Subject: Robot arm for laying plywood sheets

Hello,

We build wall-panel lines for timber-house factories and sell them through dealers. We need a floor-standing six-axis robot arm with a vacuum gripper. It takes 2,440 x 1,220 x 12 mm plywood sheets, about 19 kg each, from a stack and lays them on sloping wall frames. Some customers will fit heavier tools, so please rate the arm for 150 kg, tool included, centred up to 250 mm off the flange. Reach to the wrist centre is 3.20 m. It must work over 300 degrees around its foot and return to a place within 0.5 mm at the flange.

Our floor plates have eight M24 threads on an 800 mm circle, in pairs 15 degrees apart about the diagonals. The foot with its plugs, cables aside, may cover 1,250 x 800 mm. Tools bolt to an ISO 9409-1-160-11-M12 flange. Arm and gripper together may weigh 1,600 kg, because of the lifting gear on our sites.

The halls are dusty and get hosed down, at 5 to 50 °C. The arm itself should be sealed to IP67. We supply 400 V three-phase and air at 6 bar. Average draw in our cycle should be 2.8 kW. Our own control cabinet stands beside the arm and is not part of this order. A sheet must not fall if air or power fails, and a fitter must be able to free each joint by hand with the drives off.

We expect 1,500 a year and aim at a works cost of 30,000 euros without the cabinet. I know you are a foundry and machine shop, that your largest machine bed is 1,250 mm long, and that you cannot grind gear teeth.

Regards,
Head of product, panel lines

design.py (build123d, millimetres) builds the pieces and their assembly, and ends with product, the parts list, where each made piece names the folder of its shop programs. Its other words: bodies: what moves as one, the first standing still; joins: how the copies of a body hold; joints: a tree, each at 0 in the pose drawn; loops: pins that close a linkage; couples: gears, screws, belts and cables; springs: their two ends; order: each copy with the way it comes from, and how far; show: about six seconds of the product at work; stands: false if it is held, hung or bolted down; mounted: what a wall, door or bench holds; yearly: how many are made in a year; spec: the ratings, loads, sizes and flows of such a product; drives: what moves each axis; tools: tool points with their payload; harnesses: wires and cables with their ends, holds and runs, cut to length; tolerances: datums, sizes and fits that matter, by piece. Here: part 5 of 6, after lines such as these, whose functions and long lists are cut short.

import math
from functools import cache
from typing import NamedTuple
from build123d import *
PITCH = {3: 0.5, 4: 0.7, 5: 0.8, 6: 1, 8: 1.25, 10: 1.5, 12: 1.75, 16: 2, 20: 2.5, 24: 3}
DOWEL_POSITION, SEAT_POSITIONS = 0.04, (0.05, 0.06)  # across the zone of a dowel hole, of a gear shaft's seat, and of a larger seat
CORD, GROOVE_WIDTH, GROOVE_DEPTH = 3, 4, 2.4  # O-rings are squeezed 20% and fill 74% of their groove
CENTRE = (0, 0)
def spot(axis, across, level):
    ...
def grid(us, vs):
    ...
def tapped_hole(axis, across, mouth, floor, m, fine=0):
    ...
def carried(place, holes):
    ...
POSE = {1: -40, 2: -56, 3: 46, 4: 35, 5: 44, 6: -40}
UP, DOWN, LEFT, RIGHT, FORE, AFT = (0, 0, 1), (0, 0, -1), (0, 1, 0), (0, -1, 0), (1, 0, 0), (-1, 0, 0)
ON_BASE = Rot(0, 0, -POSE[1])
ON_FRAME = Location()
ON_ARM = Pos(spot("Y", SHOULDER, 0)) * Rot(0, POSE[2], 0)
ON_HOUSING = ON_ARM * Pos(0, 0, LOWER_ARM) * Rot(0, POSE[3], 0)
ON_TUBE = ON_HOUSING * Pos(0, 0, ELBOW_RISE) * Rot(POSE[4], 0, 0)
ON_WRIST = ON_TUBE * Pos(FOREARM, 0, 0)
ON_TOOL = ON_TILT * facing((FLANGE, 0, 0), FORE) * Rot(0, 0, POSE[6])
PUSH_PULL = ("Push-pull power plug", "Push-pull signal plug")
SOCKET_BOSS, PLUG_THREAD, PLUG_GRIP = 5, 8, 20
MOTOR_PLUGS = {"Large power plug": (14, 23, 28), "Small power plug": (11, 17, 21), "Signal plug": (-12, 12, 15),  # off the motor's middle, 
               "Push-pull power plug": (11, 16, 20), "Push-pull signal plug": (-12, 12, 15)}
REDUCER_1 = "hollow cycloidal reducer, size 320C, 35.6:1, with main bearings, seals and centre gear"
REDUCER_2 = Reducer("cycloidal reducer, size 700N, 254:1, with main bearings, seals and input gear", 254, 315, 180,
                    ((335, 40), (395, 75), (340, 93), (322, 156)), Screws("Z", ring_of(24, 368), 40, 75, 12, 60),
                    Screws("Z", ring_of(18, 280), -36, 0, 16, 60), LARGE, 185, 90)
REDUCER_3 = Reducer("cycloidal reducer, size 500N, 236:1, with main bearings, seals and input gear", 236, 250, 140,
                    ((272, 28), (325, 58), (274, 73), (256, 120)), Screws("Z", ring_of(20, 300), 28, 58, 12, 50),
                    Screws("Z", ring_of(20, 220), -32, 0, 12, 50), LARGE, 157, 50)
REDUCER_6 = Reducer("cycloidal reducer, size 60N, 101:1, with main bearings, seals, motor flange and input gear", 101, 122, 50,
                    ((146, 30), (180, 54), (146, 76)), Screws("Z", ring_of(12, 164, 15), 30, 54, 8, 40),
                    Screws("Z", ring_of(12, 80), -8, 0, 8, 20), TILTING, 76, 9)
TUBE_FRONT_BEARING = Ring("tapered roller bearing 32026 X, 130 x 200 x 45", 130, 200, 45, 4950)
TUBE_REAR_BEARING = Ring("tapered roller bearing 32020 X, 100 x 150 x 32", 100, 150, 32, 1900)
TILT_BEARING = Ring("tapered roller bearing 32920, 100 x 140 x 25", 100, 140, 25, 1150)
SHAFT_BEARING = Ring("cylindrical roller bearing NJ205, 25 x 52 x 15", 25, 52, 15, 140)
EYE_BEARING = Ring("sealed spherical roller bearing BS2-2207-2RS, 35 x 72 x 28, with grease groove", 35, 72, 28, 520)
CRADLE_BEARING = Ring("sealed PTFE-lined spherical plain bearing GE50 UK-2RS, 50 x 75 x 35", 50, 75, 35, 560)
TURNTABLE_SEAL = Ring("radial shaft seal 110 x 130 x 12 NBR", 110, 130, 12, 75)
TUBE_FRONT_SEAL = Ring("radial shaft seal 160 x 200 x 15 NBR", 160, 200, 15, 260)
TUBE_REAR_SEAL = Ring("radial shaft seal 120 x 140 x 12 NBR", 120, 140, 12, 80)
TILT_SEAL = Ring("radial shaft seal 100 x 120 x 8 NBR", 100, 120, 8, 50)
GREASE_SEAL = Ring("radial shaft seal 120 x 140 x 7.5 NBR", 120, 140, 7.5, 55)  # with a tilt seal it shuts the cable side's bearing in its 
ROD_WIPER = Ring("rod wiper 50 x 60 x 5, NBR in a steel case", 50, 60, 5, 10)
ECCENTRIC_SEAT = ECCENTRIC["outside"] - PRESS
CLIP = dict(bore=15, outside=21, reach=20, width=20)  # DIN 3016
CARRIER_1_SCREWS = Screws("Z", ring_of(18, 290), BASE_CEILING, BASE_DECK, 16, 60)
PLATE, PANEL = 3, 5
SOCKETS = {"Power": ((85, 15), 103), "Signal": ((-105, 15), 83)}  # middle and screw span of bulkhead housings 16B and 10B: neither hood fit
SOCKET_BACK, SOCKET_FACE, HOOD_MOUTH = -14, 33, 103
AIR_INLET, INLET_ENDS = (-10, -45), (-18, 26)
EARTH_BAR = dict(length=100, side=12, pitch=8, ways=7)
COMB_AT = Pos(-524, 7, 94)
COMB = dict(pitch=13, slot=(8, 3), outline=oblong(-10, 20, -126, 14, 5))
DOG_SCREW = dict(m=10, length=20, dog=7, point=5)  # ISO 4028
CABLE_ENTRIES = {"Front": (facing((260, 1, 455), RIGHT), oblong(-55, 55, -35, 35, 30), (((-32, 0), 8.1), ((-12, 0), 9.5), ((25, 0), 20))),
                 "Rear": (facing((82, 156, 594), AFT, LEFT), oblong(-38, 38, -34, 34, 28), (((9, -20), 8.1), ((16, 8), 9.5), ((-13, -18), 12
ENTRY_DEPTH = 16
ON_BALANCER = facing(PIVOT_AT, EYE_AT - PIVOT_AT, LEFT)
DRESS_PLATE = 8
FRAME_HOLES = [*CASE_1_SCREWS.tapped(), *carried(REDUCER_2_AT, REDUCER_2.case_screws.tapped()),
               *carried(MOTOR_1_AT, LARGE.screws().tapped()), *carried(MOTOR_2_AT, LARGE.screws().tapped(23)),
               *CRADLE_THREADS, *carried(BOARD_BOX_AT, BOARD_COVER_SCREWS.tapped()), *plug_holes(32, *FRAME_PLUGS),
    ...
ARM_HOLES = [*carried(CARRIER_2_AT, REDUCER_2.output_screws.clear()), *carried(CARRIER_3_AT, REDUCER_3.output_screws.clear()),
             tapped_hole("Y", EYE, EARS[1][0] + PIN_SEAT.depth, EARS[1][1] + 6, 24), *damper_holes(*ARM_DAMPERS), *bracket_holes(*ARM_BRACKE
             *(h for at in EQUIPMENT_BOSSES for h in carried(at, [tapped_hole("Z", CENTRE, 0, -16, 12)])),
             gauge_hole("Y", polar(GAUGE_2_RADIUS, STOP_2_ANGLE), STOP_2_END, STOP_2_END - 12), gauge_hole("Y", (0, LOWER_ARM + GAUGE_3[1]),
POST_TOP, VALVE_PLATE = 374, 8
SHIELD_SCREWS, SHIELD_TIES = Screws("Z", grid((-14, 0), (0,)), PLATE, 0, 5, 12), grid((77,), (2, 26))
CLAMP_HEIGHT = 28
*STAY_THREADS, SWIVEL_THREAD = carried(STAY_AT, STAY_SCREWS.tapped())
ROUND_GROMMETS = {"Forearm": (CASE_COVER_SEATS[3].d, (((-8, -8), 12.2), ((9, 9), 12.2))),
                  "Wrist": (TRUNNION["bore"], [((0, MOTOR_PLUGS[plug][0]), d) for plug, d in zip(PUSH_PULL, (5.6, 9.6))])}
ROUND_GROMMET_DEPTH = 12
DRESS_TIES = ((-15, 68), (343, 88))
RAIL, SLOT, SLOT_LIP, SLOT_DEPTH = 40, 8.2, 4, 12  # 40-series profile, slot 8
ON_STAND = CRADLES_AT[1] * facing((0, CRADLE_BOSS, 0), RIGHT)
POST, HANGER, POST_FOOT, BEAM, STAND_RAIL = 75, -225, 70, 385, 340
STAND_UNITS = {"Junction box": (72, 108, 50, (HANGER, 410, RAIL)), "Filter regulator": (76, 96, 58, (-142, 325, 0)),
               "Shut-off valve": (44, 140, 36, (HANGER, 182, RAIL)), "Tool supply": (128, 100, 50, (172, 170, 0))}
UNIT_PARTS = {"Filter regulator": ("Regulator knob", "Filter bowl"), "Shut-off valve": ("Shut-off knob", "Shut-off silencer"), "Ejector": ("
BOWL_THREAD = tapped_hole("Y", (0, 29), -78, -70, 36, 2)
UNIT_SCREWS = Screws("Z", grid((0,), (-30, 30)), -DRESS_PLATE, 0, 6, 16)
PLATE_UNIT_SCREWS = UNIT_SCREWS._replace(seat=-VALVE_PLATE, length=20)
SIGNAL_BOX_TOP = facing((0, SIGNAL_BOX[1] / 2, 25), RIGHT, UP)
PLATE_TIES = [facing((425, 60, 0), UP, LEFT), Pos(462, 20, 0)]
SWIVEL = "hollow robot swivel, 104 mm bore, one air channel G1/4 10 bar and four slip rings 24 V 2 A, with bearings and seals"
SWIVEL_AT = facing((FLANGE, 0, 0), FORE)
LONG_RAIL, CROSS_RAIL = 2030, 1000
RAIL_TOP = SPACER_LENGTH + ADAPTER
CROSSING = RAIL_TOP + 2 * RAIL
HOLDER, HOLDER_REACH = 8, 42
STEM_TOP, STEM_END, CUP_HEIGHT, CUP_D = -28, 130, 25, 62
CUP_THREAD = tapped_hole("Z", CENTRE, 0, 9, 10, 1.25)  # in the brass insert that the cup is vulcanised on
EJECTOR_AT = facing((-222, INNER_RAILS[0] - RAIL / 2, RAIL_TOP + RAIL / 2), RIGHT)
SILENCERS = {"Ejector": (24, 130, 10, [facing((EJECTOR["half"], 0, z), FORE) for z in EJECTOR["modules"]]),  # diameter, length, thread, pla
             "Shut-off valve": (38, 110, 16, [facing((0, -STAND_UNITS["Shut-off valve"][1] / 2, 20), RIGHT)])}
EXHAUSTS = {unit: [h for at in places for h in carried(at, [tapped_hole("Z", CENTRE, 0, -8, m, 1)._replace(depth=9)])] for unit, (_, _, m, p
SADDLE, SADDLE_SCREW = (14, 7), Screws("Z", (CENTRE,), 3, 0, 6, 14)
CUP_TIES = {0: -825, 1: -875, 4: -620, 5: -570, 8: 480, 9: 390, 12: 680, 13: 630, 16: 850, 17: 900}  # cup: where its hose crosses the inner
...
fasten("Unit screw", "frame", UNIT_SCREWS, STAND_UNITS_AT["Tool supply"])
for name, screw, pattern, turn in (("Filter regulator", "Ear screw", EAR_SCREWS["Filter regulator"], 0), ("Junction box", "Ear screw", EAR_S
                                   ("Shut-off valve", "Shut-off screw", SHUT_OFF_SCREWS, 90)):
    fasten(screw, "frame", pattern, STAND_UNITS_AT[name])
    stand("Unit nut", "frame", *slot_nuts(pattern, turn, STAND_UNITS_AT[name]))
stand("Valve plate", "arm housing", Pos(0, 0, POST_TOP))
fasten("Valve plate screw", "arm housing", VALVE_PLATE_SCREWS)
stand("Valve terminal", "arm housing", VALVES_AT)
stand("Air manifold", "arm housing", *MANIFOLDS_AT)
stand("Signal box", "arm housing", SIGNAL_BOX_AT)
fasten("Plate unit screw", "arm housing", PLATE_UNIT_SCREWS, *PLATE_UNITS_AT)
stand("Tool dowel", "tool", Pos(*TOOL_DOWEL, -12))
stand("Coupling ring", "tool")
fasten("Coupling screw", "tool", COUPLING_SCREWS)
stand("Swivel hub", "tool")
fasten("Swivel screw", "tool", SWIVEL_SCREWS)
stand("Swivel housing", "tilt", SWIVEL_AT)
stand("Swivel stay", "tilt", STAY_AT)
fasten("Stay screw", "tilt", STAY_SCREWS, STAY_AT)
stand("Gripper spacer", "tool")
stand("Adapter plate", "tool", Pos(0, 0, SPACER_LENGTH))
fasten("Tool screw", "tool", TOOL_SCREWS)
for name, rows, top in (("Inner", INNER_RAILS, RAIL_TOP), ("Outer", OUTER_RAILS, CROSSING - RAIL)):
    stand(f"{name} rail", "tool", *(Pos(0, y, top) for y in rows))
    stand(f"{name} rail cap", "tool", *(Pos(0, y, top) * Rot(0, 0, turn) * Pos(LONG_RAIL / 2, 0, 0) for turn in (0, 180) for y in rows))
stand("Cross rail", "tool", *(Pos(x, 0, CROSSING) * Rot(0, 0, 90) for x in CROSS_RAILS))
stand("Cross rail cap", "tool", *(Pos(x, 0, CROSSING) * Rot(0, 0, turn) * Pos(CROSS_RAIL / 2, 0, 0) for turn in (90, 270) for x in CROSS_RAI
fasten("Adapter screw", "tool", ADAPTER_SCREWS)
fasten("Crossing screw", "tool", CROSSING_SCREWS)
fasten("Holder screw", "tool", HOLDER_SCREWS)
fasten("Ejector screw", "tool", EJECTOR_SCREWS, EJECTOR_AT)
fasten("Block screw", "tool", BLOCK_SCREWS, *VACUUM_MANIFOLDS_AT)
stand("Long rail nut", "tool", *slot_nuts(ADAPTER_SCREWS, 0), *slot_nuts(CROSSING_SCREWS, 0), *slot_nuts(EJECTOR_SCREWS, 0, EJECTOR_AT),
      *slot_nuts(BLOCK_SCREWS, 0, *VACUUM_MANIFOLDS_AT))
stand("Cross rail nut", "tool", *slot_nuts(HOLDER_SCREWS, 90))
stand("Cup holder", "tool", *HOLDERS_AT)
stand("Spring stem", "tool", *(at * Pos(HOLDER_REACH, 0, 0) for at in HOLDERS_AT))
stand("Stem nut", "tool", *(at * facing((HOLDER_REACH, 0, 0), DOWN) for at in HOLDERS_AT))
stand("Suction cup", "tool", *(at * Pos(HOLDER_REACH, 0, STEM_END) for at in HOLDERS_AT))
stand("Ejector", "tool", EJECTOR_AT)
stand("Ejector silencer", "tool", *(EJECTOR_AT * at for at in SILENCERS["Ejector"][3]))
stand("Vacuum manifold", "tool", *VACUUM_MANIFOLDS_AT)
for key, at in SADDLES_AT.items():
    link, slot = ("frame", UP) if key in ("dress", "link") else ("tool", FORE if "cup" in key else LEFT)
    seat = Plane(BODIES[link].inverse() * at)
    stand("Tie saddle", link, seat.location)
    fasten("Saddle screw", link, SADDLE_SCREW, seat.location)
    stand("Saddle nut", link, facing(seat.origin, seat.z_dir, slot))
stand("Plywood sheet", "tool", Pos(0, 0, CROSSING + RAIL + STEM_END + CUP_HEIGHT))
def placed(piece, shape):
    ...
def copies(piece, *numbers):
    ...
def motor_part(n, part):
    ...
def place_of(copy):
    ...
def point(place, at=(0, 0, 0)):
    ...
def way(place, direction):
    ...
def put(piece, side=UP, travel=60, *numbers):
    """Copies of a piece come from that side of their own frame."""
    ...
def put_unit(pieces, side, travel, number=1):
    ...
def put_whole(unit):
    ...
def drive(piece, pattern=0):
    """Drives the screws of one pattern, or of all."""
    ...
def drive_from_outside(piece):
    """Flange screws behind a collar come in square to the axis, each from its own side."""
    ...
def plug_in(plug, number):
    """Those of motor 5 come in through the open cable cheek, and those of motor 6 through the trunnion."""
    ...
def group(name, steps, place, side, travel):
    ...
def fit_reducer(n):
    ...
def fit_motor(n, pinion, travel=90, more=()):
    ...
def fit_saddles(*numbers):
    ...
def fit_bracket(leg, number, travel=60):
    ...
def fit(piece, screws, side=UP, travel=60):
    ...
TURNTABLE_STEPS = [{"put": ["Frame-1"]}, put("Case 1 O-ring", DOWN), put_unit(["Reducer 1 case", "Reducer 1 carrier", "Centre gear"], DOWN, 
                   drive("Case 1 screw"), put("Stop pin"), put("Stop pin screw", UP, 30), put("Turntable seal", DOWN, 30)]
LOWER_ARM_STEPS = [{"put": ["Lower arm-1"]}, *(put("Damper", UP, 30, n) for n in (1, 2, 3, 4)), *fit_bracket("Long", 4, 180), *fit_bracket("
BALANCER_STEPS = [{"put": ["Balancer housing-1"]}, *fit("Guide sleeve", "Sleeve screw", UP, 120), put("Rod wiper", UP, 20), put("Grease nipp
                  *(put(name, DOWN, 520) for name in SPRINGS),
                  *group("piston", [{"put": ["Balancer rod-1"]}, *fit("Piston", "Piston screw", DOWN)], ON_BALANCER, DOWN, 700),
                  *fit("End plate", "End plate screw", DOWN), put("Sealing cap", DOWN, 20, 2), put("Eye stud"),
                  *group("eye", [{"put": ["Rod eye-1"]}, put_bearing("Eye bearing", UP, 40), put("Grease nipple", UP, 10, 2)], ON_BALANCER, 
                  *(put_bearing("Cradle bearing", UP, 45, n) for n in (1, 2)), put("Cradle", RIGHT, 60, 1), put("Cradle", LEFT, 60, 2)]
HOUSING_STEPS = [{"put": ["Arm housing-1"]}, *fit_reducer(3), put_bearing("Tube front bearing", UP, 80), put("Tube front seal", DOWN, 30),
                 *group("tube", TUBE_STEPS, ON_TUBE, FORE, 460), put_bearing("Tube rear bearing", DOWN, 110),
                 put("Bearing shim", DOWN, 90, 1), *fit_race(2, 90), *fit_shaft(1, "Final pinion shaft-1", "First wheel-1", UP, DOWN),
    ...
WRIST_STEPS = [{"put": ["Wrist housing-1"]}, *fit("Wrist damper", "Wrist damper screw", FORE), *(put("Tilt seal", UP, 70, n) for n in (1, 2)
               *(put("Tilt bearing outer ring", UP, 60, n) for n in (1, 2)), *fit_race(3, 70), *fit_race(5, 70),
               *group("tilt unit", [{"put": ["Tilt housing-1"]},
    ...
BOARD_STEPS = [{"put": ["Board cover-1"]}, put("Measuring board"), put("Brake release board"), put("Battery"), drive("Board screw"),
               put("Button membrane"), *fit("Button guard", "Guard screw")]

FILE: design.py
STAND_STEPS = [{"put": ["Air stand-1"]}, put("Stand post", UP, 60, 1), put("Post nut", FORE, STAND_RAIL, 1, 2, 3), drive("Post screw"), put("Stand beam"),
               put("Unit nut", FORE, STAND_RAIL, 1, 2), put("Beam screw", UP, 52, 1), put("Stand post", UP, 60, 2), put("Post nut", FORE, STAND_RAIL, 4),
               put("Beam screw", UP, 52, 2), put("Unit nut", FORE, STAND_RAIL, 3, 4, 5, 6), put("Saddle nut", FORE, STAND_RAIL, 1, 2), *fit_saddles(1, 2),
               *(put_whole(name) for name in STAND_UNITS), drive("Unit screw"), drive("Ear screw"), drive("Shut-off screw")]
VALVE_STEPS = [{"put": ["Valve plate-1"]}, put("Valve terminal"), put("Air manifold"), put("Signal box", RIGHT), *(drive("Plate unit screw", n) for n in (1, 2, 3, 4))]
GRIPPER_STEPS = [{"put": ["Adapter plate-1"]}, put("Inner rail"), put("Cross rail"), put("Outer rail", DOWN),
                 {**put("Long rail nut", FORE, LONG_RAIL), "put": [*copies("Long rail nut"), *copies("Saddle nut")[6:]]},
                 {**put("Cross rail nut", FORE, CROSS_RAIL), "put": [*copies("Cross rail nut"), *copies("Saddle nut")[2:6]]},
                 *fit_saddles(3, *range(7, len(SADDLES_AT) + 1)), *fit_saddles(4, 5, 6), drive("Adapter screw"), drive("Crossing screw"), *fit("Cup holder", "Holder screw"),
                 put("Spring stem"), put("Stem nut", UP, 30), put("Suction cup"), put_whole("Ejector"), drive("Ejector screw"),
                 *fit("Vacuum manifold", "Block screw"),
                 *(put(f"{rail} rail cap", FORE, 20, *ends) for rail in ("Inner", "Outer") for ends in ((1, 2), (3, 4))),
                 put("Cross rail cap", FORE, 20, *range(1, 6)), put("Cross rail cap", FORE, 20, *range(6, 11))]
ORDER = [{"put": ["Base-1"]}, put("Cable tube O-ring"), put("Cable tube"), *fit_bracket("Long", 1, 40), *fit("Earth bar", "Earth screw"), *fit("Screen comb", "Comb screw"),
         put("Carrier 1 O-ring", UP, 200), *group("turntable", TURNTABLE_STEPS, ON_FRAME, UP, 200), drive("Carrier 1 screw"),
         *fit_reducer(2), put("Oil plug", UP, 20, 1, 2), put("Oil plug", UP, 20, 3, 4, 5), *(put("Drain valve", UP, 20, n) for n in (1, 2, 3)),
         *fit_bracket("Long", 2), *fit_bracket("Long", 3), *fit_bracket("Short", 1),
         *fit_motor(2, "Reducer 2 input gear"), *group("lower arm", LOWER_ARM_STEPS, ON_FRAME, RIGHT, 25), drive("Carrier 2 screw"),
         *group("balancer", BALANCER_STEPS, ON_BALANCER, DOWN, 700), drive("Cradle screw"), put("Eye pin", UP, 120),
         *fit("Dress foot", "Dress foot screw"), *fit("Dress arm", "Dress arm screw"),
         *group("air stand", STAND_STEPS, ON_FRAME, LEFT, 120), drive("Stand screw"),
         *fit_motor(1, "Axis 1 pinion"), *group("upper arm", HOUSING_STEPS, ON_FRAME, LEFT, 80), drive("Carrier 3 screw"), *fit_bracket("Long", 6),
         put("Arm extension", FORE), *drive_from_outside("Tube flange screw"), put("Dowel", UP, 25, 4),
         *group("wrist", WRIST_STEPS, ON_TUBE, FORE, 40), *drive_from_outside("Wrist flange screw"),
         *group("connector plate", [{"put": ["Connector plate-1"]}, put("Power socket"), *fit("Signal socket", "Socket screw"), put("Air inlet"), put("Inlet nut")], ON_BASE, AFT, 40),
         drive("Connector plate screw"), *(plug_in(plug, n + 1) for plug in MOTOR_PLUGS for n in range(len(PLACES[plug]))),
         *(put(f"{name} cable grommet", UP, 25) for name in CABLE_ENTRIES), put("Forearm grommet", UP, 25), put("Wrist grommet"), put("Board cover gasket"),
         *group("boards", BOARD_STEPS, ON_FRAME, LEFT, 60), drive("Board cover screw"),
         put("Cable cover gasket", DOWN), *fit("Wrist cable cover", "Cable cover screw", LEFT), *fit("Cable cap", "Cap screw"), *fit("Hose clip", "Clip screw"),
         *fit("Hose clamp", "Clamp screw"), *group("valve plate", VALVE_STEPS, ON_HOUSING, UP, 90),
         drive("Valve plate screw"), *fit("Rear cover", "Rear cover screw", AFT, 250), *(put(f"{name} hood") for name in SOCKETS),
         *fit("Coupling ring", "Coupling screw"), put_unit(["Swivel hub", "Swivel housing"], UP, 60), drive("Swivel screw"), *fit("Swivel stay", "Stay screw"),
         *group("spacer", [{"put": ["Gripper spacer-1"]}, put("Dowel", UP, 25, 8, 9), put("Dowel", DOWN, 25, 10, 11)], ON_TOOL, UP, 60),
         *group("gripper", GRIPPER_STEPS, ON_TOOL, UP, 60), drive("Tool screw"), put("Plywood sheet")]


# ================================================================ wiring
# The controller stands in its own cabinet, with the six drives, the brake contactor and the two-channel stop circuit;
# a stop takes away drive power and the release line, so that all brakes close.
#   motor rails    3 x 400 V from one drive each, power socket. The large motors give 1.6 N m/A, which is 370 V at the 3810 rpm of motor 2.
#                  At the rated joint torques: 13 A motor 1, 20 A motor 2, 15 A motor 3, 9 A motor 4, 5 A motors 5 and 6; 2.5 times that for a second
#   release line   24 V 4 A from the brake contactor, signal socket, through the brake release board's diodes to six brakes of 0.7 A, each clamped at -33 V
#   manual rail    24 V 5 A, fused on the brake release board, through one sealed push button to each brake
#   logic rail     24 V 0.3 A, signal socket, to the measuring board, which makes 5 V for six resolvers and the thermistor chain
#   backup rail    7.2 V battery, through a 3.3 V regulator to the measuring board's processor, which wakes the resolvers in pulses to count turns
#   tool rail      24 V 2 A, signal socket, through the fused box and the junction box to the signal box, and on with the fieldbus to the valve terminal
#   air            6 bar from the inlet through regulator, lock-out valve, two valves of the terminal and the swivel to the twin ejector;
#                  each half of it draws on one vacuum manifold and its ten cups, which hold 1.8 kN at -0.6 bar
#   gripper        24 V 0.3 A and the fieldbus from the valve terminal through the swivel to the ejector's node. In each half the suction valve is open without power,
#                  the check valve holds the sheet if the air fails, the blow-off valve lets go, and a switch watches the vacuum
SERIAL_NETS = ("+24V", "GND", "RX+", "RX-", "TX+", "TX-")
CORE_COLOURS = ("white", "brown", "green", "yellow", "grey", "pink", "blue", "red", "black")
# mm2, amps, diameter; thin PTFE cores bear the twist of axes 1, 4 and 5, and the heat in a shared sleeve
MOTOR_CABLES = {1: (2.5, 13, 8.5), 2: (4, 20, 9.9), 3: (4, 15, 9.9), 4: (1.5, 9, 7.2), 5: (0.75, 5, 6), 6: (0.75, 5, 6)}
JACKET_TAILS = {1: 88, 2: 85, 3: 88, 4: 91, 5: 97, 6: 107}
BRAKE_AMPS = 0.7
CUP_OUTLETS = (0, 1, 2, 3, 5, 6, 7, 4, 11, 12, 8, 9, 15, 10, 13, 14, 16, 17, 18, 19)  # of each cup, counted through both vacuum manifolds
TOOL_CABLE, TOOL_NETS, BUS_NETS = "2x1 robot cable", ("+24V", "GND"), ("BUS+", "BUS-")


def resolver_nets(n):
    """The thermistors of all six motors lie in one chain, which ends on ground. The ninth pin takes the screen."""
    return "EXC", "GND", f"SIN{n}", "VMID", f"COS{n}", "VMID", f"PTC{n}", f"PTC{n + 1}" if n < 6 else "GND", "GND"


def led(place, *points):
    return [point(place, p) for p in points]


def end(copy, at, out, by="lead", **more):
    return {"on": copy, "by": by, "at": point(place_of(copy), at), "out": way(place_of(copy), out), **more}


def port(copy, number):
    return end(copy, *FITTINGS[copy.rpartition("-")[0]][number], "fitting")


def gland(copy, number):
    return end(copy, *GLANDS[copy.rpartition("-")[0]][number])


def contacts(copy, first, last, columns, pitch, off=0):
    """The crimp contacts in the back of a socket, row by row."""
    return {str(first + k): point(place_of(copy), (off + pitch * (k % columns - (columns - 1) / 2), pitch * (k // columns - 1), SOCKET_BACK)) for k in range(last - first + 1)}


def tie(copy, at, along, **more):
    return {"tie": copy, "at": point(place_of(copy), at), "along": way(place_of(copy), along), **more}


def breakout(place, at, along):
    return {"at": point(place, at), "along": way(place, along)}


def branch(link, at, along):
    return {"body": link, **breakout(LINKS[link], at, along)}


def entry(name, number):
    at, _, bundles = CABLE_ENTRIES[name]
    return {"by": f"{name} cable grommet-1", "after": f"{name} cable grommet-1", **breakout(at, (*bundles[number][0], 2 - ENTRY_DEPTH / 2), UP)}


def round_entry(name, number):
    grommet, at = f"{name} grommet-1", (*ROUND_GROMMETS[name][1][number][0], -ROUND_GROMMET_DEPTH / 2)
    return {"by": grommet, "after": grommet, **breakout(place_of(grommet), at, UP)}


def saddle_tie(key, d):
    return tie(f"Tie saddle-{list(SADDLES_AT).index(key) + 1}", (0, SADDLE[0], SADDLE[1] + d / 2 + 0.3), FORE)


def shield_tie(number):
    return tie("Heat shield-1", (*SHIELD_TIES[number], PLATE + 7), FORE)


def motor_ends(socket, poles, axes=MOTORS):
    """The plugs in the first or the second socket of the motors."""
    ends, plugs = {}, [list(motor.sockets())[socket] for motor, _, _ in MOTORS.values()]
    for n in axes:
        plug = plugs[n - 1]
        copy = f"{plug}-{plugs[:n].count(plug)}"
        ends[f"motor {n}"] = {**end(copy, (0, 0, PLUG_GRIP), UP, f"M{MOTOR_PLUGS[plug][1]} {poles}", drawn=copy, after=copy, keyed="numbered sleeve"),
                              "on": motor_part(n, "stator")}
    return ends


def cable(kind, start, finish, nets, amps, colours=CORE_COLOURS, first=1, onto=1):
    return {"kind": kind, "from": start, "to": finish,
            "cores": [[net, str(first + k), str(onto + k), colour, amps] for k, (net, colour) in enumerate(zip(nets, colours))]}


def motor_cable(n):
    """Its braid is earthed all round at both ends: in the plug's shell, and on the screen comb."""
    size, amps, _ = MOTOR_CABLES[n]
    line = cable(f"4x{size} screened PTFE robot cable", f"jacket {n}", f"motor {n}", (f"U{n}", f"V{n}", f"W{n}"), amps, ("brown", "black", "grey"))
    return {**line, "cores": [*line["cores"], ["PE", "4", "4", "green-yellow", 0]]}


def motor_cores(n):
    """Past the end of the jacket the phases go on to the socket, and the earth core to a terminal of its own."""
    return [[net, f"jacket {n}.{pin}", f"earth {n}.1" if net == "PE" else f"socket {n}.{pin}", f"{MOTOR_CABLES[n][0]} mm2 {colour} PTFE 600 V", amps]
            for net, pin, _, colour, amps in motor_cable(n)["cores"]]


def power_contacts(n, count=3):
    """Each motor has a column of the power socket; the seventh is the earth contact."""
    off = 10 * (n - 4)
    return end("Power socket-1", (off, 5 * (count - 3), SOCKET_BACK), DOWN, "ferrule", pins=contacts("Power socket-1", 1, count, 1, 10, off))


def earth_terminal(n):
    return end("Earth bar-1", (EARTH_BAR["pitch"] * (4 - n), -EARTH_BAR["side"] / 2, EARTH_BAR["side"] / 2), RIGHT, "ferrule")


def on_comb(n, along=0):
    return along, COMB["pitch"] * (1 - n), PLATE + MOTOR_CABLES[n][2] / 2


def hose(d, start, finish, colour="blue"):
    return {"kind": f"{colour} PU hose", "d": d, "from": start, "to": finish}


def motor_power(name, axes, holds, runs):
    """Motor cables from the power socket; they cross axis 1 in two sleeves, which keeps them cooler and lets them twist."""
    ends = {f"{kind} {n}": at for n in axes for kind, at in (
        ("socket", power_contacts(n)), ("earth", earth_terminal(n)),
        ("jacket", {"by": "strip", "body": "base", **breakout(ON_BASE * COMB_AT, on_comb(n, -16), FORE)}))}
    screens = {f"screen {n}": tie("Screen comb-1", on_comb(n), FORE) for n in axes}
    tails = [run for n in axes for run in ([f"socket {n}", 108, f"jacket {n}", 16, f"screen {n}", JACKET_TAILS[n], "base"], [f"earth {n}", 122, f"jacket {n}"])]
    return {"name": name, "after": "Connector plate screw-1", "ends": ends | motor_ends(0, 4, axes), "holds": screens | holds, "runs": tails + runs,
            "wires": [wire for n in axes for wire in motor_cores(n)], "cables": [motor_cable(n) for n in axes]}


FRAME_POWER = motor_power(
    "Frame motor power", (1, 2),
    holds={"base": tie("Long cable bracket-1", (33, 0, 82), LEFT), "deck": tie("Long cable bracket-2", (31, 0, 80), RIGHT),
           **{f"{name} {n + 1}": entry(side, n) for name, side in (("window", "Front"), ("tower", "Rear")) for n in range(2)}},
    runs=[{"via": ["base", 900, *led(ON_BASE, (-110, -16, 88)), [-2, -22, 200], [-16, -16, 350], "deck"], "cover": "sleeve"},
          ["deck", 170, [212, -78, 450], "window 1", 310, [195, 120, 515], "tower 1", 65, "motor 1"],
          ["deck", 195, [230, -84, 450], "window 2", 315, [205, 135, 545], "tower 2", 495, [22, 235, 650], [35, 300, 705], [110, 400, 770], "motor 2"]])

ARM_POWER = motor_power(
    "Arm motor power", (3, 4, 5, 6),
    holds={"base": tie("Long cable bracket-1", (31, 0, 56), LEFT), "deck": tie("Long cable bracket-2", (31, 0, 56), RIGHT),
           "forearm": round_entry("Forearm", 0), "rim": tie("Long cable bracket-3", (31, 5, 80), UP),
           "arm": tie("Long cable bracket-4", (5, 0, 56), RIGHT), "elbow": tie("Long cable bracket-5", (31, 0, 80), RIGHT),
           "hub": tie("Long cable bracket-6", (31, 0, 80), UP),
           "top": tie("Short cable bracket-2", (6, 0, 22), LEFT), "side": branch("arm housing", (315, 215, 190), DOWN),
           "case": tie("Short cable bracket-3", (28, 0, 30), LEFT), "shield": shield_tie(0), "trunnion": round_entry("Wrist", 0)},
    runs=[{"via": ["base", 880, *led(ON_BASE, (-100, -16, 58)), [22, -2, 200], [16, -16, 350], "deck"], "cover": "sleeve"},
          {"via": ["deck", 325, [235, -190, 425], "rim", 950, *led(ON_ARM, (-10, -265, 90), (35, -245, 300)), "arm", 215, "elbow",
                   498, *led(ON_ARM, (8, -195, 1130), (2, -186, 1220)), "hub",
                   660, *led(ON_HOUSING, (15, -335, 85), (100, -270, 290)), "top"], "cover": "sleeve"},
          {"via": ["top", 365, *led(ON_HOUSING, (240, 110, 322)), "side"], "cover": "sleeve"},
          ["side", 345, *led(ON_HOUSING, (250, 265, 20)), "motor 3"],
          ["side", 275, *led(ON_HOUSING, (240, 240, 80)), "motor 4"],
          {"via": ["side", 515, *led(ON_HOUSING, (215, 195, 105), (0, 225, 110)), "case",
                   400, *led(ON_HOUSING, (-240, 150, 70), (-262, 45, 150)), "forearm",
                   1640, *led(ON_TUBE, (600, -10, 0)), *led(ON_WRIST, (-480, -5, 35), (-385, 25, 70), (-310, 72, 68)), "shield"], "cover": "sleeve"},
          ["shield", 140, *led(ON_WRIST, (-195, 115, 30)), "motor 5"],
          ["shield", 430, *led(ON_WRIST, (-165, 130, 35), (-95, 150, -50), (-20, 160, -55)), "trunnion", 13.5, "motor 6"]])

SIGNALS = {
    "name": "Resolvers and brakes", "after": "Connector plate screw-1",
    "ends": {"socket": end("Signal socket-1", (12, 0, SOCKET_BACK), DOWN, "ferrule", pins=contacts("Signal socket-1", 1, 9, 3, 8, 12)), **motor_ends(1, 12),
             **{f"resolver {n}": {"board": "Measuring board-1", "ref": f"J{n}", "keyed": "numbered sleeve"} for n in MOTORS},
             "serial": {"board": "Measuring board-1", "ref": "J7"},
             **{f"brake {n}": {"board": "Brake release board-1", "ref": f"J{n}", "keyed": "numbered sleeve"} for n in MOTORS},
             "release": {"board": "Brake release board-1", "ref": "J7"}},

    "holds": {"base": tie("Long cable bracket-1", (10, 0, 80), LEFT), "deck": tie("Long cable bracket-2", (8, 0, 80), RIGHT),
              "window": entry("Front", 2), "resolvers": branch("frame", (285, 170, 500), LEFT),
              "brakes": branch("frame", (205, 190, 490), LEFT),
              "tower": entry("Rear", 2), "forearm": round_entry("Forearm", 1), "rim": tie("Long cable bracket-3", (7, 5, 80), UP),
              "arm": tie("Long cable bracket-4", (30, 0, 56), RIGHT), "elbow": tie("Long cable bracket-5", (7, 0, 56), RIGHT),
              "top": tie("Short cable bracket-2", (7, 0, 42), LEFT), "side": branch("arm housing", (285, 195, 190), DOWN),
              "case": tie("Short cable bracket-3", (10, 0, 30), LEFT), "shield": shield_tie(1), "trunnion": round_entry("Wrist", 1)},
    "runs": [["socket", 205, "base"], {"via": ["base", 850, *led(ON_BASE, (-110, 14, 85)), [-22, 2, 200], [-16, 16, 350], "deck"], "cover": "sleeve"},
             ["deck", 235, [270, -70, 450], "window"],
             ["window", 170, "resolvers", 135, "serial"], *(["resolvers", 140, f"resolver {n}"] for n in MOTORS),
             ["window", 205, "brakes", 140, "release"], *(["brakes", 140, f"brake {n}"] for n in MOTORS),
             {"via": ["window", 330, [235, 110, 515], "tower"], "cover": "ties"}, ["tower", 65, "motor 1"],
             ["tower", 505, [28, 175, 670], [50, 290, 735], [115, 395, 788], "motor 2"],
             {"via": ["window", 395, [290, -190, 440], "rim", 915, *led(ON_ARM, (15, -265, 80), (62, -245, 300)), "arm", 215, "elbow",
                      1165, *led(ON_ARM, (-15, -275, 1160)), *led(ON_HOUSING, (-55, -330, 80), (60, -260, 305)), "top"], "cover": "sleeve"},
             {"via": ["top", 370, *led(ON_HOUSING, (218, 110, 345)), "side"], "cover": "sleeve"},
             ["side", 310, *led(ON_HOUSING, (225, 260, 35)), "motor 3"],
             ["side", 205, *led(ON_HOUSING, (225, 215, 108)), "motor 4"],
             {"via": ["side", 485, *led(ON_HOUSING, (205, 175, 110), (0, 205, 110)), "case",
                      335, *led(ON_HOUSING, (-225, 150, 85), (-250, 50, 150)), "forearm",
                      1645, *led(ON_TUBE, (600, 10, 0)), *led(ON_WRIST, (-480, 15, 35), (-385, 45, 70), (-310, 95, 70)), "shield"], "cover": "sleeve"},
             ["shield", 150, *led(ON_WRIST, (-195, 128, 35)), "motor 5"],
             ["shield", 430, *led(ON_WRIST, (-175, 150, 25), (-105, 158, -62), (-25, 160, -65)), "trunnion", 13.5, "motor 6"]],
    "cables": [cable("6x0.25 screened twisted-pair robot cable", "socket", "serial", SERIAL_NETS, 0.3),
               cable("3x1 robot cable", "socket", "release", ("+24V", "GND", "RELEASE"), 6 * BRAKE_AMPS, first=7),
               *(cable("9x0.14 screened twisted-pair robot cable", f"resolver {n}", f"motor {n}", resolver_nets(n), 0.03) for n in MOTORS),
               *(cable("2x0.34 robot cable", f"motor {n}", f"brake {n}", (f"BRAKE{n}", "GND"), BRAKE_AMPS, first=10) for n in MOTORS)]}

DRESS = {
    "name": "Dress pack", "after": "Valve plate screw-1",
    "ends": {"socket": end("Signal socket-1", (-18, 0, SOCKET_BACK), DOWN, "ferrule", pins=contacts("Signal socket-1", 10, 13, 2, 8, -18)),
             "inlet": end("Air inlet-1", (0, 0, INLET_ENDS[0]), DOWN, "fitting"),
             "supply": gland("Tool supply-1", 1), "regulator": port("Filter regulator-1", 1), "lock-out": port("Shut-off valve-1", 1),
             "junction": gland("Junction box-1", 1), "valves": port("Air manifold-1", 0), "signals": gland("Signal box-1", 0)},
    "holds": {"base": tie("Long cable bracket-1", (9, 0, 56), LEFT), "tower": tie("Short cable bracket-1", (28, 0, 30), LEFT),
              "box": branch("frame", (15, 40, 700), (-0.3, -0.1, 1)), "stand": saddle_tie("dress", 17),
              "rear": branch("frame", (-465, -120, 885), RIGHT),
              **{name: tie("Dress arm-1", (*at, DRESS_PLATE + 8), FORE) for name, at in zip(("heel", "tip"), DRESS_TIES)},
              "arm": tie("Long cable bracket-4", (9, 0, 80), RIGHT),
              "top": tie("Short cable bracket-2", (26, 0, 38), LEFT), "plate": tie("Valve plate-1", point(PLATE_TIES[0], (0, 0, -8)), RIGHT)},
    "runs": [["socket", 225, "base"], ["inlet", 175, "base"],
             {"via": ["base", 865, *led(ON_BASE, (-90, 30, 55)), [0, 32, 200], [14, 30, 350], "tower", 210, "box", 415, [-85, 0, 868], "stand",
                      255, [-415, -35, 880], "rear", 515, [-490, -370, 850], [-455, -440, 745], "heel", 362, "tip",
                      1040, [150, -400, 745], *led(ON_ARM, (-20, -240, 180), (30, -220, 400)), "arm"], "cover": "orange sleeve"},
             ["box", 165, "supply"], ["stand", 195, "regulator"], ["lock-out", 180, "rear"], ["junction", 280, [-455, -40, 990], "rear"],
             ["arm", 1315, *led(ON_ARM, (-10, -225, 850), (-25, -205, 1160)), *led(ON_HOUSING, (-55, -265, 80), (70, -240, 315)), "top",
              525, *led(ON_HOUSING, (222, 125, 378), (190, 90, 470), (100, 35, 490)), "valves"],
             {"via": ["arm", 1920, *led(ON_ARM, (25, -160, 830), (40, 60, 840)),
                      *led(ON_HOUSING, (400, 380, -200), (490, 520, 30), (440, 330, 290)), "plate", 160, "signals"], "cover": "orange sleeve"}],
    "cables": [hose(10, "inlet", "regulator"), hose(10, "lock-out", "valves"),
               cable("2x0.34 screened twisted-pair robot cable", "socket", "signals", BUS_NETS, 0.05, first=12, onto=3),
               cable(TOOL_CABLE, "socket", "supply", TOOL_NETS, 2, first=10), cable(TOOL_CABLE, "junction", "signals", TOOL_NETS, 2)]}

GRIPPER_LINES = [hose(10, "air in", "air out"), cable("4x0.5 screened twisted-pair robot cable", "bus in", "bus out", (*TOOL_NETS, *BUS_NETS), 0.3)]
# The feed winds round the forearm with axis 4 and swings beside axis 5; it hangs in no loop, which the turning gripper would catch
GRIPPER_FEED = {
    "name": "Gripper feed",
    "ends": {"air in": port("Air manifold-2", 0), "bus in": gland("Valve terminal-1", 1), "air out": port("Swivel housing-1", 0), "bus out": gland("Swivel housing-1", 0)},
    "holds": {"plate": tie("Valve plate-1", point(PLATE_TIES[1], (0, 0, VALVE_PLATE + 9)), FORE),
              "wrist": {"by": "Hose clip-1", **breakout(place_of("Hose clip-1"), (CLIP["reach"], 0, CLIP["outside"] / 2), LEFT)},
              "cheek": {"by": "Hose clamp-1", **breakout(place_of("Hose clamp-1"), (0, 0, CLAMP_HEIGHT / 2), FORE)}},
    "runs": [["air in", 300, *led(ON_HOUSING, (345, 20, 520), (395, 20, 440)), "plate"],
             ["bus in", 310, *led(ON_HOUSING, (290, 125, 395), (370, 65, 392)), "plate"],
             {"via": ["plate", 1080, *led(ON_HOUSING, (620, 90, 400), (760, 130, 340), (920, 60, 290)), "wrist",
                      440, *led(ON_WRIST, (-345, 110, 125), (-240, 185, 55)), "cheek"], "cover": "sleeve"},
             ["cheek", 440, *led(ON_WRIST, (60, 225, -40), (160, 195, -140)), "air out"],
             ["cheek", 430, *led(ON_WRIST, (50, 215, -55), (145, 195, -155)), "bus out"]],
    "cables": GRIPPER_LINES}

EJECTOR_FEED = {
    "name": "Ejector feed",
    "ends": {"air in": port("Swivel hub-1", 0), "bus in": gland("Swivel hub-1", 0), "air out": port("Ejector-1", 0), "bus out": gland("Ejector-1", 0)},
    "holds": {"rail": saddle_tie("feed", 14)},
    "runs": [["air in", 350, *led(ON_TOOL, (110, -200, 140)), "rail", 275, "air out"], ["bus in", 330, *led(ON_TOOL, (90, -200, 140)), "rail", 255, "bus out"]],
    "cables": GRIPPER_LINES}


def fair_length(start, leaving, points, finish, arriving):
    curve = Edge.make_spline([Vector(p) for p in (start["at"], *points, finish["at"])], [Vector(leaving), Vector(arriving)])
    return 5 * math.ceil(curve.length / 5)


def jumper(name, start, finish, stations, line):
    """One hose or cable, as long as the fair curve through its stations: points, and holds that look the way it runs."""
    holds, run, last, leaving, points = {}, ["a"], start, start["out"], []
    for station in stations:
        if isinstance(station, dict):
            holds[key := f"tie {len(holds) + 1}"] = station
            run += [fair_length(last, leaving, points, station, station["along"]), *points, key]
            last, leaving, points = station, station["along"], []
        else:
            points.append(station)
    run += [fair_length(last, leaving, points, finish, -Vector(finish["out"])), *points, "b"]
    return {"name": name, "ends": {"a": start, "b": finish}, "holds": holds, "runs": [run], "cables": [line]}


def valve_hose(n, manifold, outlet):
    start, finish = port(f"Air manifold-{manifold}", outlet), port("Valve terminal-1", n - 1)
    a, b = Vector(start["at"]), Vector(finish["at"])
    return jumper(f"Valve hose {n}", start, finish, [list((a + b) / 2 + Vector(start["out"]) * 0.6 * (b - a).length)], hose(8, "a", "b"))


def vacuum_hose(n, rails, side):
    """It runs under the cross rails, and is tied to each."""
    ties = [saddle_tie(f"rail {k}", 12) for k in rails]
    first, last = led(ON_TOOL, (EJECTOR_AT.position.X + 80 * side, -80, CROSSING + RAIL), (675 * side, 100, CROSSING + 2 * RAIL))
    return jumper(f"Vacuum hose {n}", port("Ejector-1", n), port(f"Vacuum manifold-{n}", 10), [first, *ties, last], hose(12, "a", "b"))


def cup_hose(k):
    """It stands in a bow; a long one is tied to the rail that it crosses."""
    manifold, outlet = divmod(CUP_OUTLETS[k], 10)
    start, finish = port(f"Vacuum manifold-{manifold + 1}", outlet), end(f"Spring stem-{k + 1}", (0, 0, STEM_TOP), DOWN, "fitting")
    (x0, y0, _), (x1, y1, _) = (point(ON_TOOL.inverse(), fitting["at"]) for fitting in (start, finish))
    if k not in CUP_TIES:
        stations = led(ON_TOOL, ((x0 + x1) / 2, (y0 + y1) / 2 + 30, RAIL_TOP - 50))
    else:
        x = CUP_TIES[k] - SADDLE[0]
        stations = [*led(ON_TOOL, (0.8 * x0 + 0.2 * x, y0 - 50, RAIL_TOP - 35)), saddle_tie(f"cup {k}", 8),
                    *led(ON_TOOL, (0.3 * x + 0.7 * x1, y1 - 40 if k % 4 else y1 + 70, RAIL_TOP))]
    return jumper(f"Cup hose {k + 1}", start, finish, stations, hose(8, "a", "b"))


def floor_line(name, start, line, *points):
    away = {"by": "open", "at": points[-1], "out": list((Vector(points[-2]) - Vector(points[-1])).normalized())}
    return jumper(name, start, away, points[:-1], line)


def floor_cable(name, hood, d, amps, *points):
    return floor_line(name, end(hood, (0, 0, HOOD_MOUTH), UP), {"kind": "grey floor cable", "d": d, "from": "a", "to": "b", "amps": amps}, *points)


HARNESSES = [
    FRAME_POWER, ARM_POWER, SIGNALS, DRESS, GRIPPER_FEED, EJECTOR_FEED,
    {"name": "Earth lead", "after": "Connector plate screw-1", "runs": [["socket", 135, "bar"]],
     "ends": {"socket": power_contacts(7, 1), "bar": earth_terminal(7)}, "wires": [["PE", "socket.1", "bar.1", "4 mm2 green-yellow"]]},
    {"name": "Battery lead", "after": "Board screw-1", "runs": [["cell", 50, "board"]],
     "ends": {"cell": end("Battery-1", (-20, -15, 12), RIGHT), "board": {"board": "Measuring board-1", "ref": "J8"}},
     "wires": [["VBAT", "cell.1", "board.1", "AWG24 red", 0.05], ["GND", "cell.2", "board.2", "AWG24 black", 0.05]]},
    jumper("Tool supply link", gland("Tool supply-1", 0), gland("Junction box-1", 0),
           [*led(ON_STAND, (135, 330, 38)), saddle_tie("link", 6), *led(ON_STAND, (-50, 420, 54))], cable(TOOL_CABLE, "a", "b", TOOL_NETS, 2)),
    jumper("Valve link", gland("Signal box-1", 1), gland("Valve terminal-1", 0), led(ON_HOUSING, (268, -112, 378)),
           cable("4x0.34 screened twisted-pair robot cable", "a", "b", (*TOOL_NETS, *BUS_NETS), 0.6)),
    jumper("Regulator hose", port("Filter regulator-1", 0), port("Shut-off valve-1", 0), led(ON_STAND, (-237, 318, 100), (-302, 266, 76)), hose(10, "a", "b")),
    *(valve_hose(n, *at) for n, at in enumerate(grid((1, 2), (1, 2)), 1)),
    floor_line("Air supply hose", end("Air inlet-1", (0, 0, INLET_ENDS[1]), UP, "fitting"), hose(10, "a", "b"), [-720, -585, 16], [-920, -660, 6], [-1050, -670, 6]),
    floor_cable("Power floor cable", "Power hood-1", 24, 20, [-700, -660, 40], [-900, -710, 13], [-1050, -710, 13]),
    floor_cable("Signal floor cable", "Signal hood-1", 16, 5, [-800, -520, 35], [-950, -600, 9], [-1050, -625, 9]),
    vacuum_hose(1, (2,), -1), vacuum_hose(2, (3, 4), 1), *(cup_hose(k) for k in range(len(CUP_OUTLETS)))]


# ================================================================ parts list
WHITE, GREY, BLACK = "#dedee6 paint", "#7d818c paint", "#17171a paint"
IRON, CAST_ALUMINIUM, GEAR_STEEL, C45 = "ductile iron", "aluminium A356", "case-hardening steel 16MnCr5", "steel C45"
S235, S355, ALUMINIUM = "mild steel S235", "structural steel S355", "aluminium 6061-T6"
PAINTED_OVER = [f"{joint} screw" for joint in ("Carrier 2", "Carrier 3", "Cradle", "End plate", "Tube flange", "Wrist flange", "Large motor", "Medium motor")]
SEALED = [f"{joint} screw" for joint in ("Large motor", "Medium motor", "Small motor", "Gear 5", "Tube cover", "Wrist damper")]  # their holes open into a sealed room
PATCHED = [f"{joint} screw" for joint in ("Board", "Unit", "Saddle", "Clamp")]  # a liquid lock would crack plastics
PLUG_RATINGS = ("4 poles 630 V 28 A", "4 poles 630 V 14 A", "12 poles 60 V 1.5 A")


def screw_name(piece):
    s = SCREWS[piece]
    lock = "sealing thread lock, also under the head" if piece in SEALED else "nylon patch" if piece in PATCHED else "thread lock"
    return f"ISO4762 M{s.m}x{s.length} {12.9 if s.m >= 8 else 8.8} with {lock}"


def made(material, finish, *pieces):
    return {piece: {"folder": piece.lower().replace(" ", "_"), "material": material, "finish": finish} for piece in pieces}


def threads(holes):
    return [{"male": False, "d": h.tap, "pitch": h.pitch, "from": list(h.at), "to": list(h.at + h.along * h.thread)} for h in holes if h.tap]


def male(d, pitch, start, end):
    return [{"male": True, "d": d, "pitch": pitch, "from": [0, 0, start], "to": [0, 0, end]}]


def bought(name, grams, finish="steel", material="steel", **more):
    return {"bought": name, "grams": round(grams), "finish": finish, "material": material, **more}


PIECES = {
    **made(IRON, WHITE, "Base", "Frame", "Cradle", "Balancer housing", "Lower arm", "Arm housing", "Forearm tube", "Arm extension", "Wrist housing",
           "Tilt housing", "Rod eye"),
    **made(IRON, "cast iron", "Piston"),
    **made(CAST_ALUMINIUM, WHITE, "Board cover", "Gear case cover", "Cable cap", "Wrist gear cover", "Wrist cable cover",
           "Large motor cover", "Medium motor cover", "Small motor cover"),
    **made(GEAR_STEEL, "steel", "Axis 1 pinion", "Axis 4 pinion", "Motor pinion", "First wheel", "Middle wheel",
           "Final pinion shaft", "Middle pinion shaft", "Axis 4 gear", "Axis 5 gear"),
    **made("alloy steel 42CrMo4", "steel", "Trunnion", "Eye pin"),
    **made("alloy steel 42CrMo4", "blackened steel", "Tool disc"),
    **made(C45, "steel", "Cable tube", "Eye spacer", "Eccentric sleeve"),
    **made("alloy steel 42CrMo4", WHITE, "Stop pin"),
    **made("hardened shaft steel", "chrome", "Balancer rod"),
    **made("phosphor bronze", BLACK, "Guide sleeve"),
    **made("spring steel", BLACK, *SPRINGS),
    **made(S355, WHITE, "End plate"),
    **made(S235, "zinc steel", "Connector plate", "Rear cover", "Heat shield", "Screen comb", "Swivel stay"),
    **made(S355, "zinc steel", "Long cable bracket", "Short cable bracket", "Air stand"),
    **made(S355, GREY, "Dress foot", "Dress arm"),
    **made(S235, BLACK, "Button guard", "Tube cover"),
    **made(ALUMINIUM, "aluminium", "Valve plate", "Coupling ring", "Adapter plate"),
    **made(ALUMINIUM, "black anodised aluminium", "Gripper spacer"),
    **made("aluminium 6063-T6", "aluminium", "Stand post", "Stand beam"),
    **made(ALUMINIUM, "#b8322c paint", "Cup holder"),
    **made("aluminium 6063-T6", "black anodised aluminium", "Inner rail", "Outer rail", "Cross rail"),
    **made("FR4", "green", "Measuring board", "Brake release board"),
    **{piece: {"bought": screw_name(piece), "finish": WHITE if piece in PAINTED_OVER else "zinc steel"} for piece in SCREWS},
    **made("rubber NBR", "black rubber", "Cable cover gasket", "Board cover gasket", "Button membrane"),
    **made("foam", "black rubber", "Tube cover gasket"),  # closed-cell
    **{piece: {"bought": f"ORING {bore}x{CORD}", "finish": "black rubber", "material": "rubber NBR"} for piece, bore in O_RINGS.items()},
    **{f"{name} cable grommet": bought("split cable grommet with three holes, NBR", grams, "black rubber", "rubber NBR") for name, grams in zip(CABLE_ENTRIES, (170, 105))},
    **{f"{name} grommet": bought("round split cable grommet with two holes, NBR", grams, "black rubber", "rubber NBR") for name, grams in zip(ROUND_GROMMETS, (175, 35))},
    **{plug: bought(f"short plug M{thread}x1, {use}, metal shell with 360 degree screen contact, keyed, IP67", grams, "nickel", "zinc", threads=male(thread, 1, 0, -PLUG_THREAD))
       for (plug, (_, thread, _)), use, grams in zip(MOTOR_PLUGS.items(), PLUG_RATINGS, (70, 40, 18))},
    **{plug: bought(f"self-latching push-pull plug with release lanyard, {use}, metal shell with 360 degree screen contact, keyed, IP67", grams, "nickel", "brass")
       for plug, use, grams in zip(PUSH_PULL, PLUG_RATINGS[1:], (38, 20))},
    "Earth bar": bought("brass earth bar 100 x 12 x 12 with seven screw terminals", 115, "nickel", "brass"),
    **{piece: bought(f"socket head screw M6x{SCREWS[piece].length}, 8.8, with serrated flange", grams, "zinc steel", threads=male(6, PITCH[6], 0, -SCREWS[piece].length))
       for piece, grams in (("Earth screw", 8), ("Comb screw", 6))},
    "Bearing shim": bought("shim ring DIN 988 100 x 120 x 1", 27),
    "Stop pin screw": bought("set screw ISO 4028 M10x20, dog point, with thread lock", 8, WHITE,
                             threads=male(DOG_SCREW["m"], PITCH[DOG_SCREW["m"]], 0, DOG_SCREW["point"] - DOG_SCREW["length"])),
    **{piece: bought("flanged socket head screw M8x50, 10.9, with thread lock", 26, "blackened steel", threads=male(8, PITCH[8], 0, -SCREWS[piece].length))
       for piece in ("Crossing screw", "Beam screw")},
    "Reducer 1 case": bought(REDUCER_1, 48000, WHITE),
    "Reducer 1 carrier": bought(REDUCER_1, 40000, threads=threads(CARRIER_1_SCREWS.tapped())),
    "Centre gear": bought(REDUCER_1, 10000),
    "Dowel": {"bought": "ISO2338 8x24"},
    "Tool dowel": {"bought": "ISO2338 12x24"},
    "Eye stud": bought("stud DIN 976 M24x70, 10.9, with thread lock", 210, threads=male(24, PITCH[24], 0, -70)),
    "Key": bought("parallel key DIN 6885 A 8x7x18", 7),
    "Oil plug": bought("screw plug DIN 908 M16x1.5 with sealing ring", 24, "zinc steel", threads=male(16, 1.5, 0, -12)),
    "Small oil plug": bought("screw plug DIN 908 M10x1 with sealing ring", 7, "zinc steel", threads=male(10, 1, 0, -7.5)),
    "Drain valve": bought("oil drain valve M16x1.5 with sealing ring and cap", 60, "blackened steel", threads=male(16, 1.5, 0, -12)),
    "Grease nipple": bought("grease nipple DIN 71412 A M6", 3, "zinc steel", threads=male(6, PITCH[6], 0, -5.5)),
    "Rod wiper": bought(ROD_WIPER.name, ROD_WIPER.grams, "black rubber", "rubber NBR"),
    "Sealing cap": bought("sealing cap 32 x 7 NBR", 8, "black rubber", "rubber NBR"),
    "Damper": bought("polyurethane buffer 50 x 30, 95 Shore A, on a steel plate with M10 stud", 110, "black rubber", "polyurethane", threads=male(10, PITCH[10], 0, -14)),
    "Wrist damper": bought("polyurethane buffer bar 124 x 46 x 42 on a steel foot", 420, WHITE, "polyurethane"),
    **{f"{name} {part}": bought(f"heavy-duty connector, {size} and earth, IP67: bulkhead socket with potted back, and latched hood", grams, GREY, "aluminium")
       for name, size, grams in (("Power", "size 16B, 18 crimp contacts 690 V 40 A", 340), ("Signal", "size 10B, 18 crimp contacts 16 A", 280))
       for part in ("socket", "hood")},
    "Air inlet": bought("push-in bulkhead fitting M16x1 for 10 mm hose", 45, "nickel", "brass", threads=male(16, 1, PANEL, INLET_ENDS[0])),
    **{nut: {"bought": "ISO4035 M16x1"} for nut in ("Inlet nut", "Stem nut")},
    "Battery": bought("lithium backup battery pack 7.2 V 2.6 Ah, primary, with fuse and leads", 70, "blue plastic", "ABS"),
    "Junction box": bought("junction box 72 x 108 x 50 with terminals and mounting ear", 380, "#b9bcc4 paint", "aluminium"),
    "Tool supply": bought("fused distribution box 24 V 2 A", 520, "black plastic", "PC", threads=threads(UNIT_SCREWS.tapped())),
    **{piece: bought("air filter regulator G3/8 with gauge and bracket, 6 bar", *rest) for piece, *rest in (
        ("Filter regulator", 800, "#bcc2d6 paint", "aluminium"), ("Regulator knob", 45, "black plastic", "PA6"), ("Filter bowl", 40, "black plastic", "PC"))},
    **{piece: bought("lock-out and soft-start air valve G3/8 with exhaust silencer", *rest) for piece, *rest in (
        ("Shut-off valve", 500, "#6f7577 paint", "aluminium"), ("Shut-off knob", 25, "#b3161c plastic", "PA6"), ("Shut-off silencer", 70, "#b3161c plastic", "PA6"))},
    "Valve terminal": bought("valve terminal with fieldbus node, six bistable solenoid valves 24 V 1 W", 1400, "aluminium", "aluminium", threads=threads(PLATE_UNIT_SCREWS.tapped())),
    "Signal box": bought("fieldbus input and output box 24 V", 900, WHITE, "aluminium", threads=threads(carried(SIGNAL_BOX_TOP, PLATE_UNIT_SCREWS.tapped()))),
    "Hose clip": bought("rubber-lined P-clip DIN 3016, 15 x 20", 25, "black rubber"),
    "Swivel hub": bought(SWIVEL, 850, "black anodised aluminium", "aluminium"),
    "Swivel housing": bought(SWIVEL, 650, "black anodised aluminium", "aluminium", threads=threads(carried(SWIVEL_AT.inverse(), [SWIVEL_THREAD]))),
    "Tie saddle": bought("screw-on cable tie saddle for M6", 2, "black plastic", "PA6"),
    "Hose clamp": bought("split hose clamp 15 mm with flared mouths", 65, "black plastic", "PA6"),
    **{piece: bought("twin vacuum ejector, 6 bar, with fieldbus node 24 V, suction, blow-off and check valves, vacuum switches and silencers", *rest) for piece, *rest in (
        ("Ejector", 520, "black anodised aluminium", "aluminium"), ("Ejector silencer", 60, "aluminium", "aluminium"))},
    "Vacuum manifold": bought("vacuum manifold with ten push-in fittings for 8 mm hose and one for 12 mm", 420, "black anodised aluminium", "aluminium"),
    "Air manifold": bought("air manifold with two push-in fittings for 8 mm hose and one for 10 mm", 140, "aluminium", "aluminium", threads=threads(PLATE_UNIT_SCREWS.tapped())),
    "Spring stem": bought("spring plunger M16x1, 50 mm stroke, with M10x1.25 nipple", 150, "nickel", "brass",
                          threads=male(16, 1, HOLDER, -8) + male(CUP_THREAD.tap, CUP_THREAD.pitch, STEM_END, STEM_END + 8)),
    "Suction cup": bought("bellows suction cup 62 mm NBR, vulcanised on a brass insert M10x1.25", 40, "#16261f rubber", "rubber NBR", threads=threads([CUP_THREAD])),
    "Inner rail cap": bought("profile end cap 40 x 80", 12, "#e0564f plastic", "PA6"),
    "Outer rail cap": bought("profile end cap 40 x 40, red", 6, "#e0564f plastic", "PA6"),
    "Cross rail cap": bought("profile end cap 40 x 40, black", 6, "black plastic", "PA6"),
    "Plywood sheet": bought("plywood sheet 2440 x 1220 x 12", 19000, "#eadfce paint", "plywood", prop=True),
}
for unit, (_, _, m, _) in SILENCERS.items():
    PIECES[unit]["threads"], PIECES[UNIT_PARTS[unit][-1]]["threads"] = threads(EXHAUSTS[unit]), male(m, 1, 0, -7)
PIECES["Filter regulator"]["threads"] = threads([BOWL_THREAD])
PIECES["Filter bowl"]["threads"] = [{**thread, "male": True} for thread in threads([BOWL_THREAD._replace(thread=7)])]
for name, m in (("Long rail nut", 8), ("Cross rail nut", 8), ("Post nut", 8), ("Unit nut", 6), ("Saddle nut", 6)):
    PIECES[name] = bought(f"T-slot nut M{m} for slot 8", 14, "zinc steel", threads=threads([tapped_hole("Z", CENTRE, -1, -11, m)]))
for unit, size in MOTOR_KINDS.items():
    PIECES[f"{size} motor stator"] = bought(unit.name, 640 * unit.kg, WHITE, threads=threads(stator_holes(unit)))
    PIECES[f"{size} motor rotor"] = bought(unit.name, 250 * unit.kg)
    PIECES[f"{size} motor brake"] = bought(unit.name, 100 * unit.kg, "blackened steel")
    PIECES[f"{size} motor resolver"] = bought(unit.name, 200, "copper")
for n, unit, grams in ((2, REDUCER_2, 650), (3, REDUCER_3, 720), (6, REDUCER_6, 170)):
    PIECES[f"Reducer {n} case"] = bought(unit.name, 380 * unit.kg, "blackened steel", threads=threads(case_holes(unit)))
    PIECES[f"Reducer {n} carrier"] = bought(unit.name, 605 * unit.kg, threads=threads(carrier_holes(unit)))
    PIECES[f"Reducer {n} input gear"] = bought(unit.name, grams)
for name, unit in (("Cradle", CRADLE_BEARING), ("Eye", EYE_BEARING), ("Tube front", TUBE_FRONT_BEARING), ("Tube rear", TUBE_REAR_BEARING),
                   ("Shaft", SHAFT_BEARING), ("Tilt", TILT_BEARING)):
    PIECES[f"{name} bearing inner ring"] = bought(unit.name, 0.35 * unit.grams)
    PIECES[f"{name} bearing outer ring"] = bought(unit.name, 0.65 * unit.grams)
for name, unit in (("Turntable", TURNTABLE_SEAL), ("Tube front", TUBE_FRONT_SEAL), ("Tube rear", TUBE_REAR_SEAL), ("Tilt", TILT_SEAL), ("Grease", GREASE_SEAL)):
    PIECES[f"{name} seal"] = bought(unit.name, unit.grams, "black rubber", "rubber NBR")
for name, planned in (("Frame", threads(FRAME_HOLES)), ("Lower arm", threads(ARM_HOLES)), ("Eye pin", male(24, PITCH[24], -STUD["relief"], -EYE_PIN["stud"]))):
    PIECES[name]["threads"] = planned

PRESSED = [("Cable tube-1", "Base-1"), ("Turntable seal-1", "Frame-1"), ("Tube front seal-1", "Arm housing-1"), ("Tube rear seal-1", "Gear case cover-1"),
           *zip(copies("Sealing cap"), ("Axis 5 gear-1", "End plate-1")), *((f"{name} cable grommet-1", "Frame-1") for name in CABLE_ENTRIES),
           ("Forearm grommet-1", "Gear case cover-1"), ("Wrist grommet-1", "Trunnion-2"), ("Rod wiper-1", "Guide sleeve-1"), ("Grease seal-1", "Wrist housing-1"),
           ("Cable tube O-ring-1", "Base-1"), ("Gear 4 O-ring-1", "Axis 4 gear-1"), ("Regulator knob-1", "Filter regulator-1"), ("Shut-off knob-1", "Shut-off valve-1"),
           ("Axis 1 pinion-1", "Large motor rotor-1"), ("Reducer 2 input gear-1", "Large motor rotor-2"),
           ("Reducer 3 input gear-1", "Large motor rotor-3"), ("Axis 4 pinion-1", "Medium motor rotor-1"), ("Motor pinion-1", "Small motor rotor-1"),
           ("Reducer 6 input gear-1", "Axis 6 motor rotor-1"), ("First wheel-1", "Final pinion shaft-1"), ("Middle wheel-1", "Final pinion shaft-2"),
           ("First wheel-2", "Middle pinion shaft-1"), ("Eye bearing outer ring-1", "Rod eye-1"), ("Tool dowel-1", "Tool disc-1"),
           *zip(copies("Dowel"), ("Arm housing-1", "Arm housing-1", "Forearm tube-1", "Arm extension-1", "Wrist housing-1", "Wrist housing-1",
                                  "Tool disc-1", *["Gripper spacer-1"] * 4)),
           *zip(copies("Shaft bearing inner ring"), [shaft for shaft in (*copies("Final pinion shaft"), "Middle pinion shaft-1") for _ in range(2)]),
           *zip(copies("Eccentric sleeve"), ("Gear case cover-1", "Arm housing-1", "Wrist housing-1", "Wrist gear cover-1")),
           *zip(copies("Shaft bearing outer ring"), (*copies("Eccentric sleeve"), "Wrist housing-1", "Wrist gear cover-1")),
           *((f"Tube {end} bearing {ring} ring-1", seat) for end in ("front", "rear") for ring, seat in (("inner", "Forearm tube-1"), ("outer", "Arm housing-1"))),
           *((copy, "Wrist housing-1") for copy in copies("Tilt bearing outer ring") + copies("Tilt seal")),
           *zip(copies("Tilt bearing inner ring"), copies("Trunnion")),
           *((copy, "Balancer housing-1") for copy in copies("Cradle bearing inner ring")), *zip(copies("Cradle bearing outer ring"), copies("Cradle")),
           *(pair for rail in ("Inner rail", "Outer rail", "Cross rail") for pair in zip(copies(f"{rail} cap"), copies(rail) * 2))]


def hinge(name, on, moves, axis=UP, **more):
    return {"name": name, "type": "hinge", "on": on, "moves": moves, "at": point(BODIES[moves]), "axis": way(BODIES[moves], axis), **more}


def geared(follows, drive, pinion, wheel, small, large, sense=-1):
    """sense is 1 where the two hinges point opposite ways."""
    return {"follows": follows, "drive": drive, "ratio": sense * large.count / small.count, "between": [pinion, wheel]}


def reduced(follows, n, ratio, inlet):
    return {"follows": follows, "drive": f"axis {n}", "ratio": ratio, "between": [inlet, f"Reducer {n} carrier-1"], "unit": True}


def dowelled(axis, face, screws, dowels, side, seats=()):
    """Dowel holes and bearing seats, held close to each other and square to the joint face; the metal lies toward side."""
    beside = Vector(*dowels[0]) + (Vector(*min(screws.points, key=lambda p: math.dist(p, dowels[0]))) - Vector(*dowels[0])).normalized() * 10
    return {"general": "ISO 2768-mK", "datums": [list(spot(axis, (beside.X, beside.Y), face))],
            "features": [*({"at": list(spot(axis, p, face + 5 * side)), "position": DOWEL_POSITION} for p in dowels),
                         *({"at": list(spot(axis, (s.at[0], s.at[1] + s.d / 2), (s.mouth + s.floor) / 2)), "position": SEAT_POSITIONS[s.d > ECCENTRIC_SEAT],
                            **({"size": "JS7"} if s.d == ECCENTRIC_SEAT else {})} for s in seats)]}

def pose(seconds, *angles):
    return {"move": {f"axis {n}": angle - POSE[n] for n, angle in enumerate(angles, 1)}, "seconds": seconds}


if __name__ == "__main__":
    assembly = Compound(children=[
        *placed("Base", make_base()),  # Base
        *placed("Cable tube", make_cable_tube()),  # Cable tube
        *placed("Cable tube O-ring", make_o_ring(O_RINGS["Cable tube O-ring"])),  # Cable tube O-ring
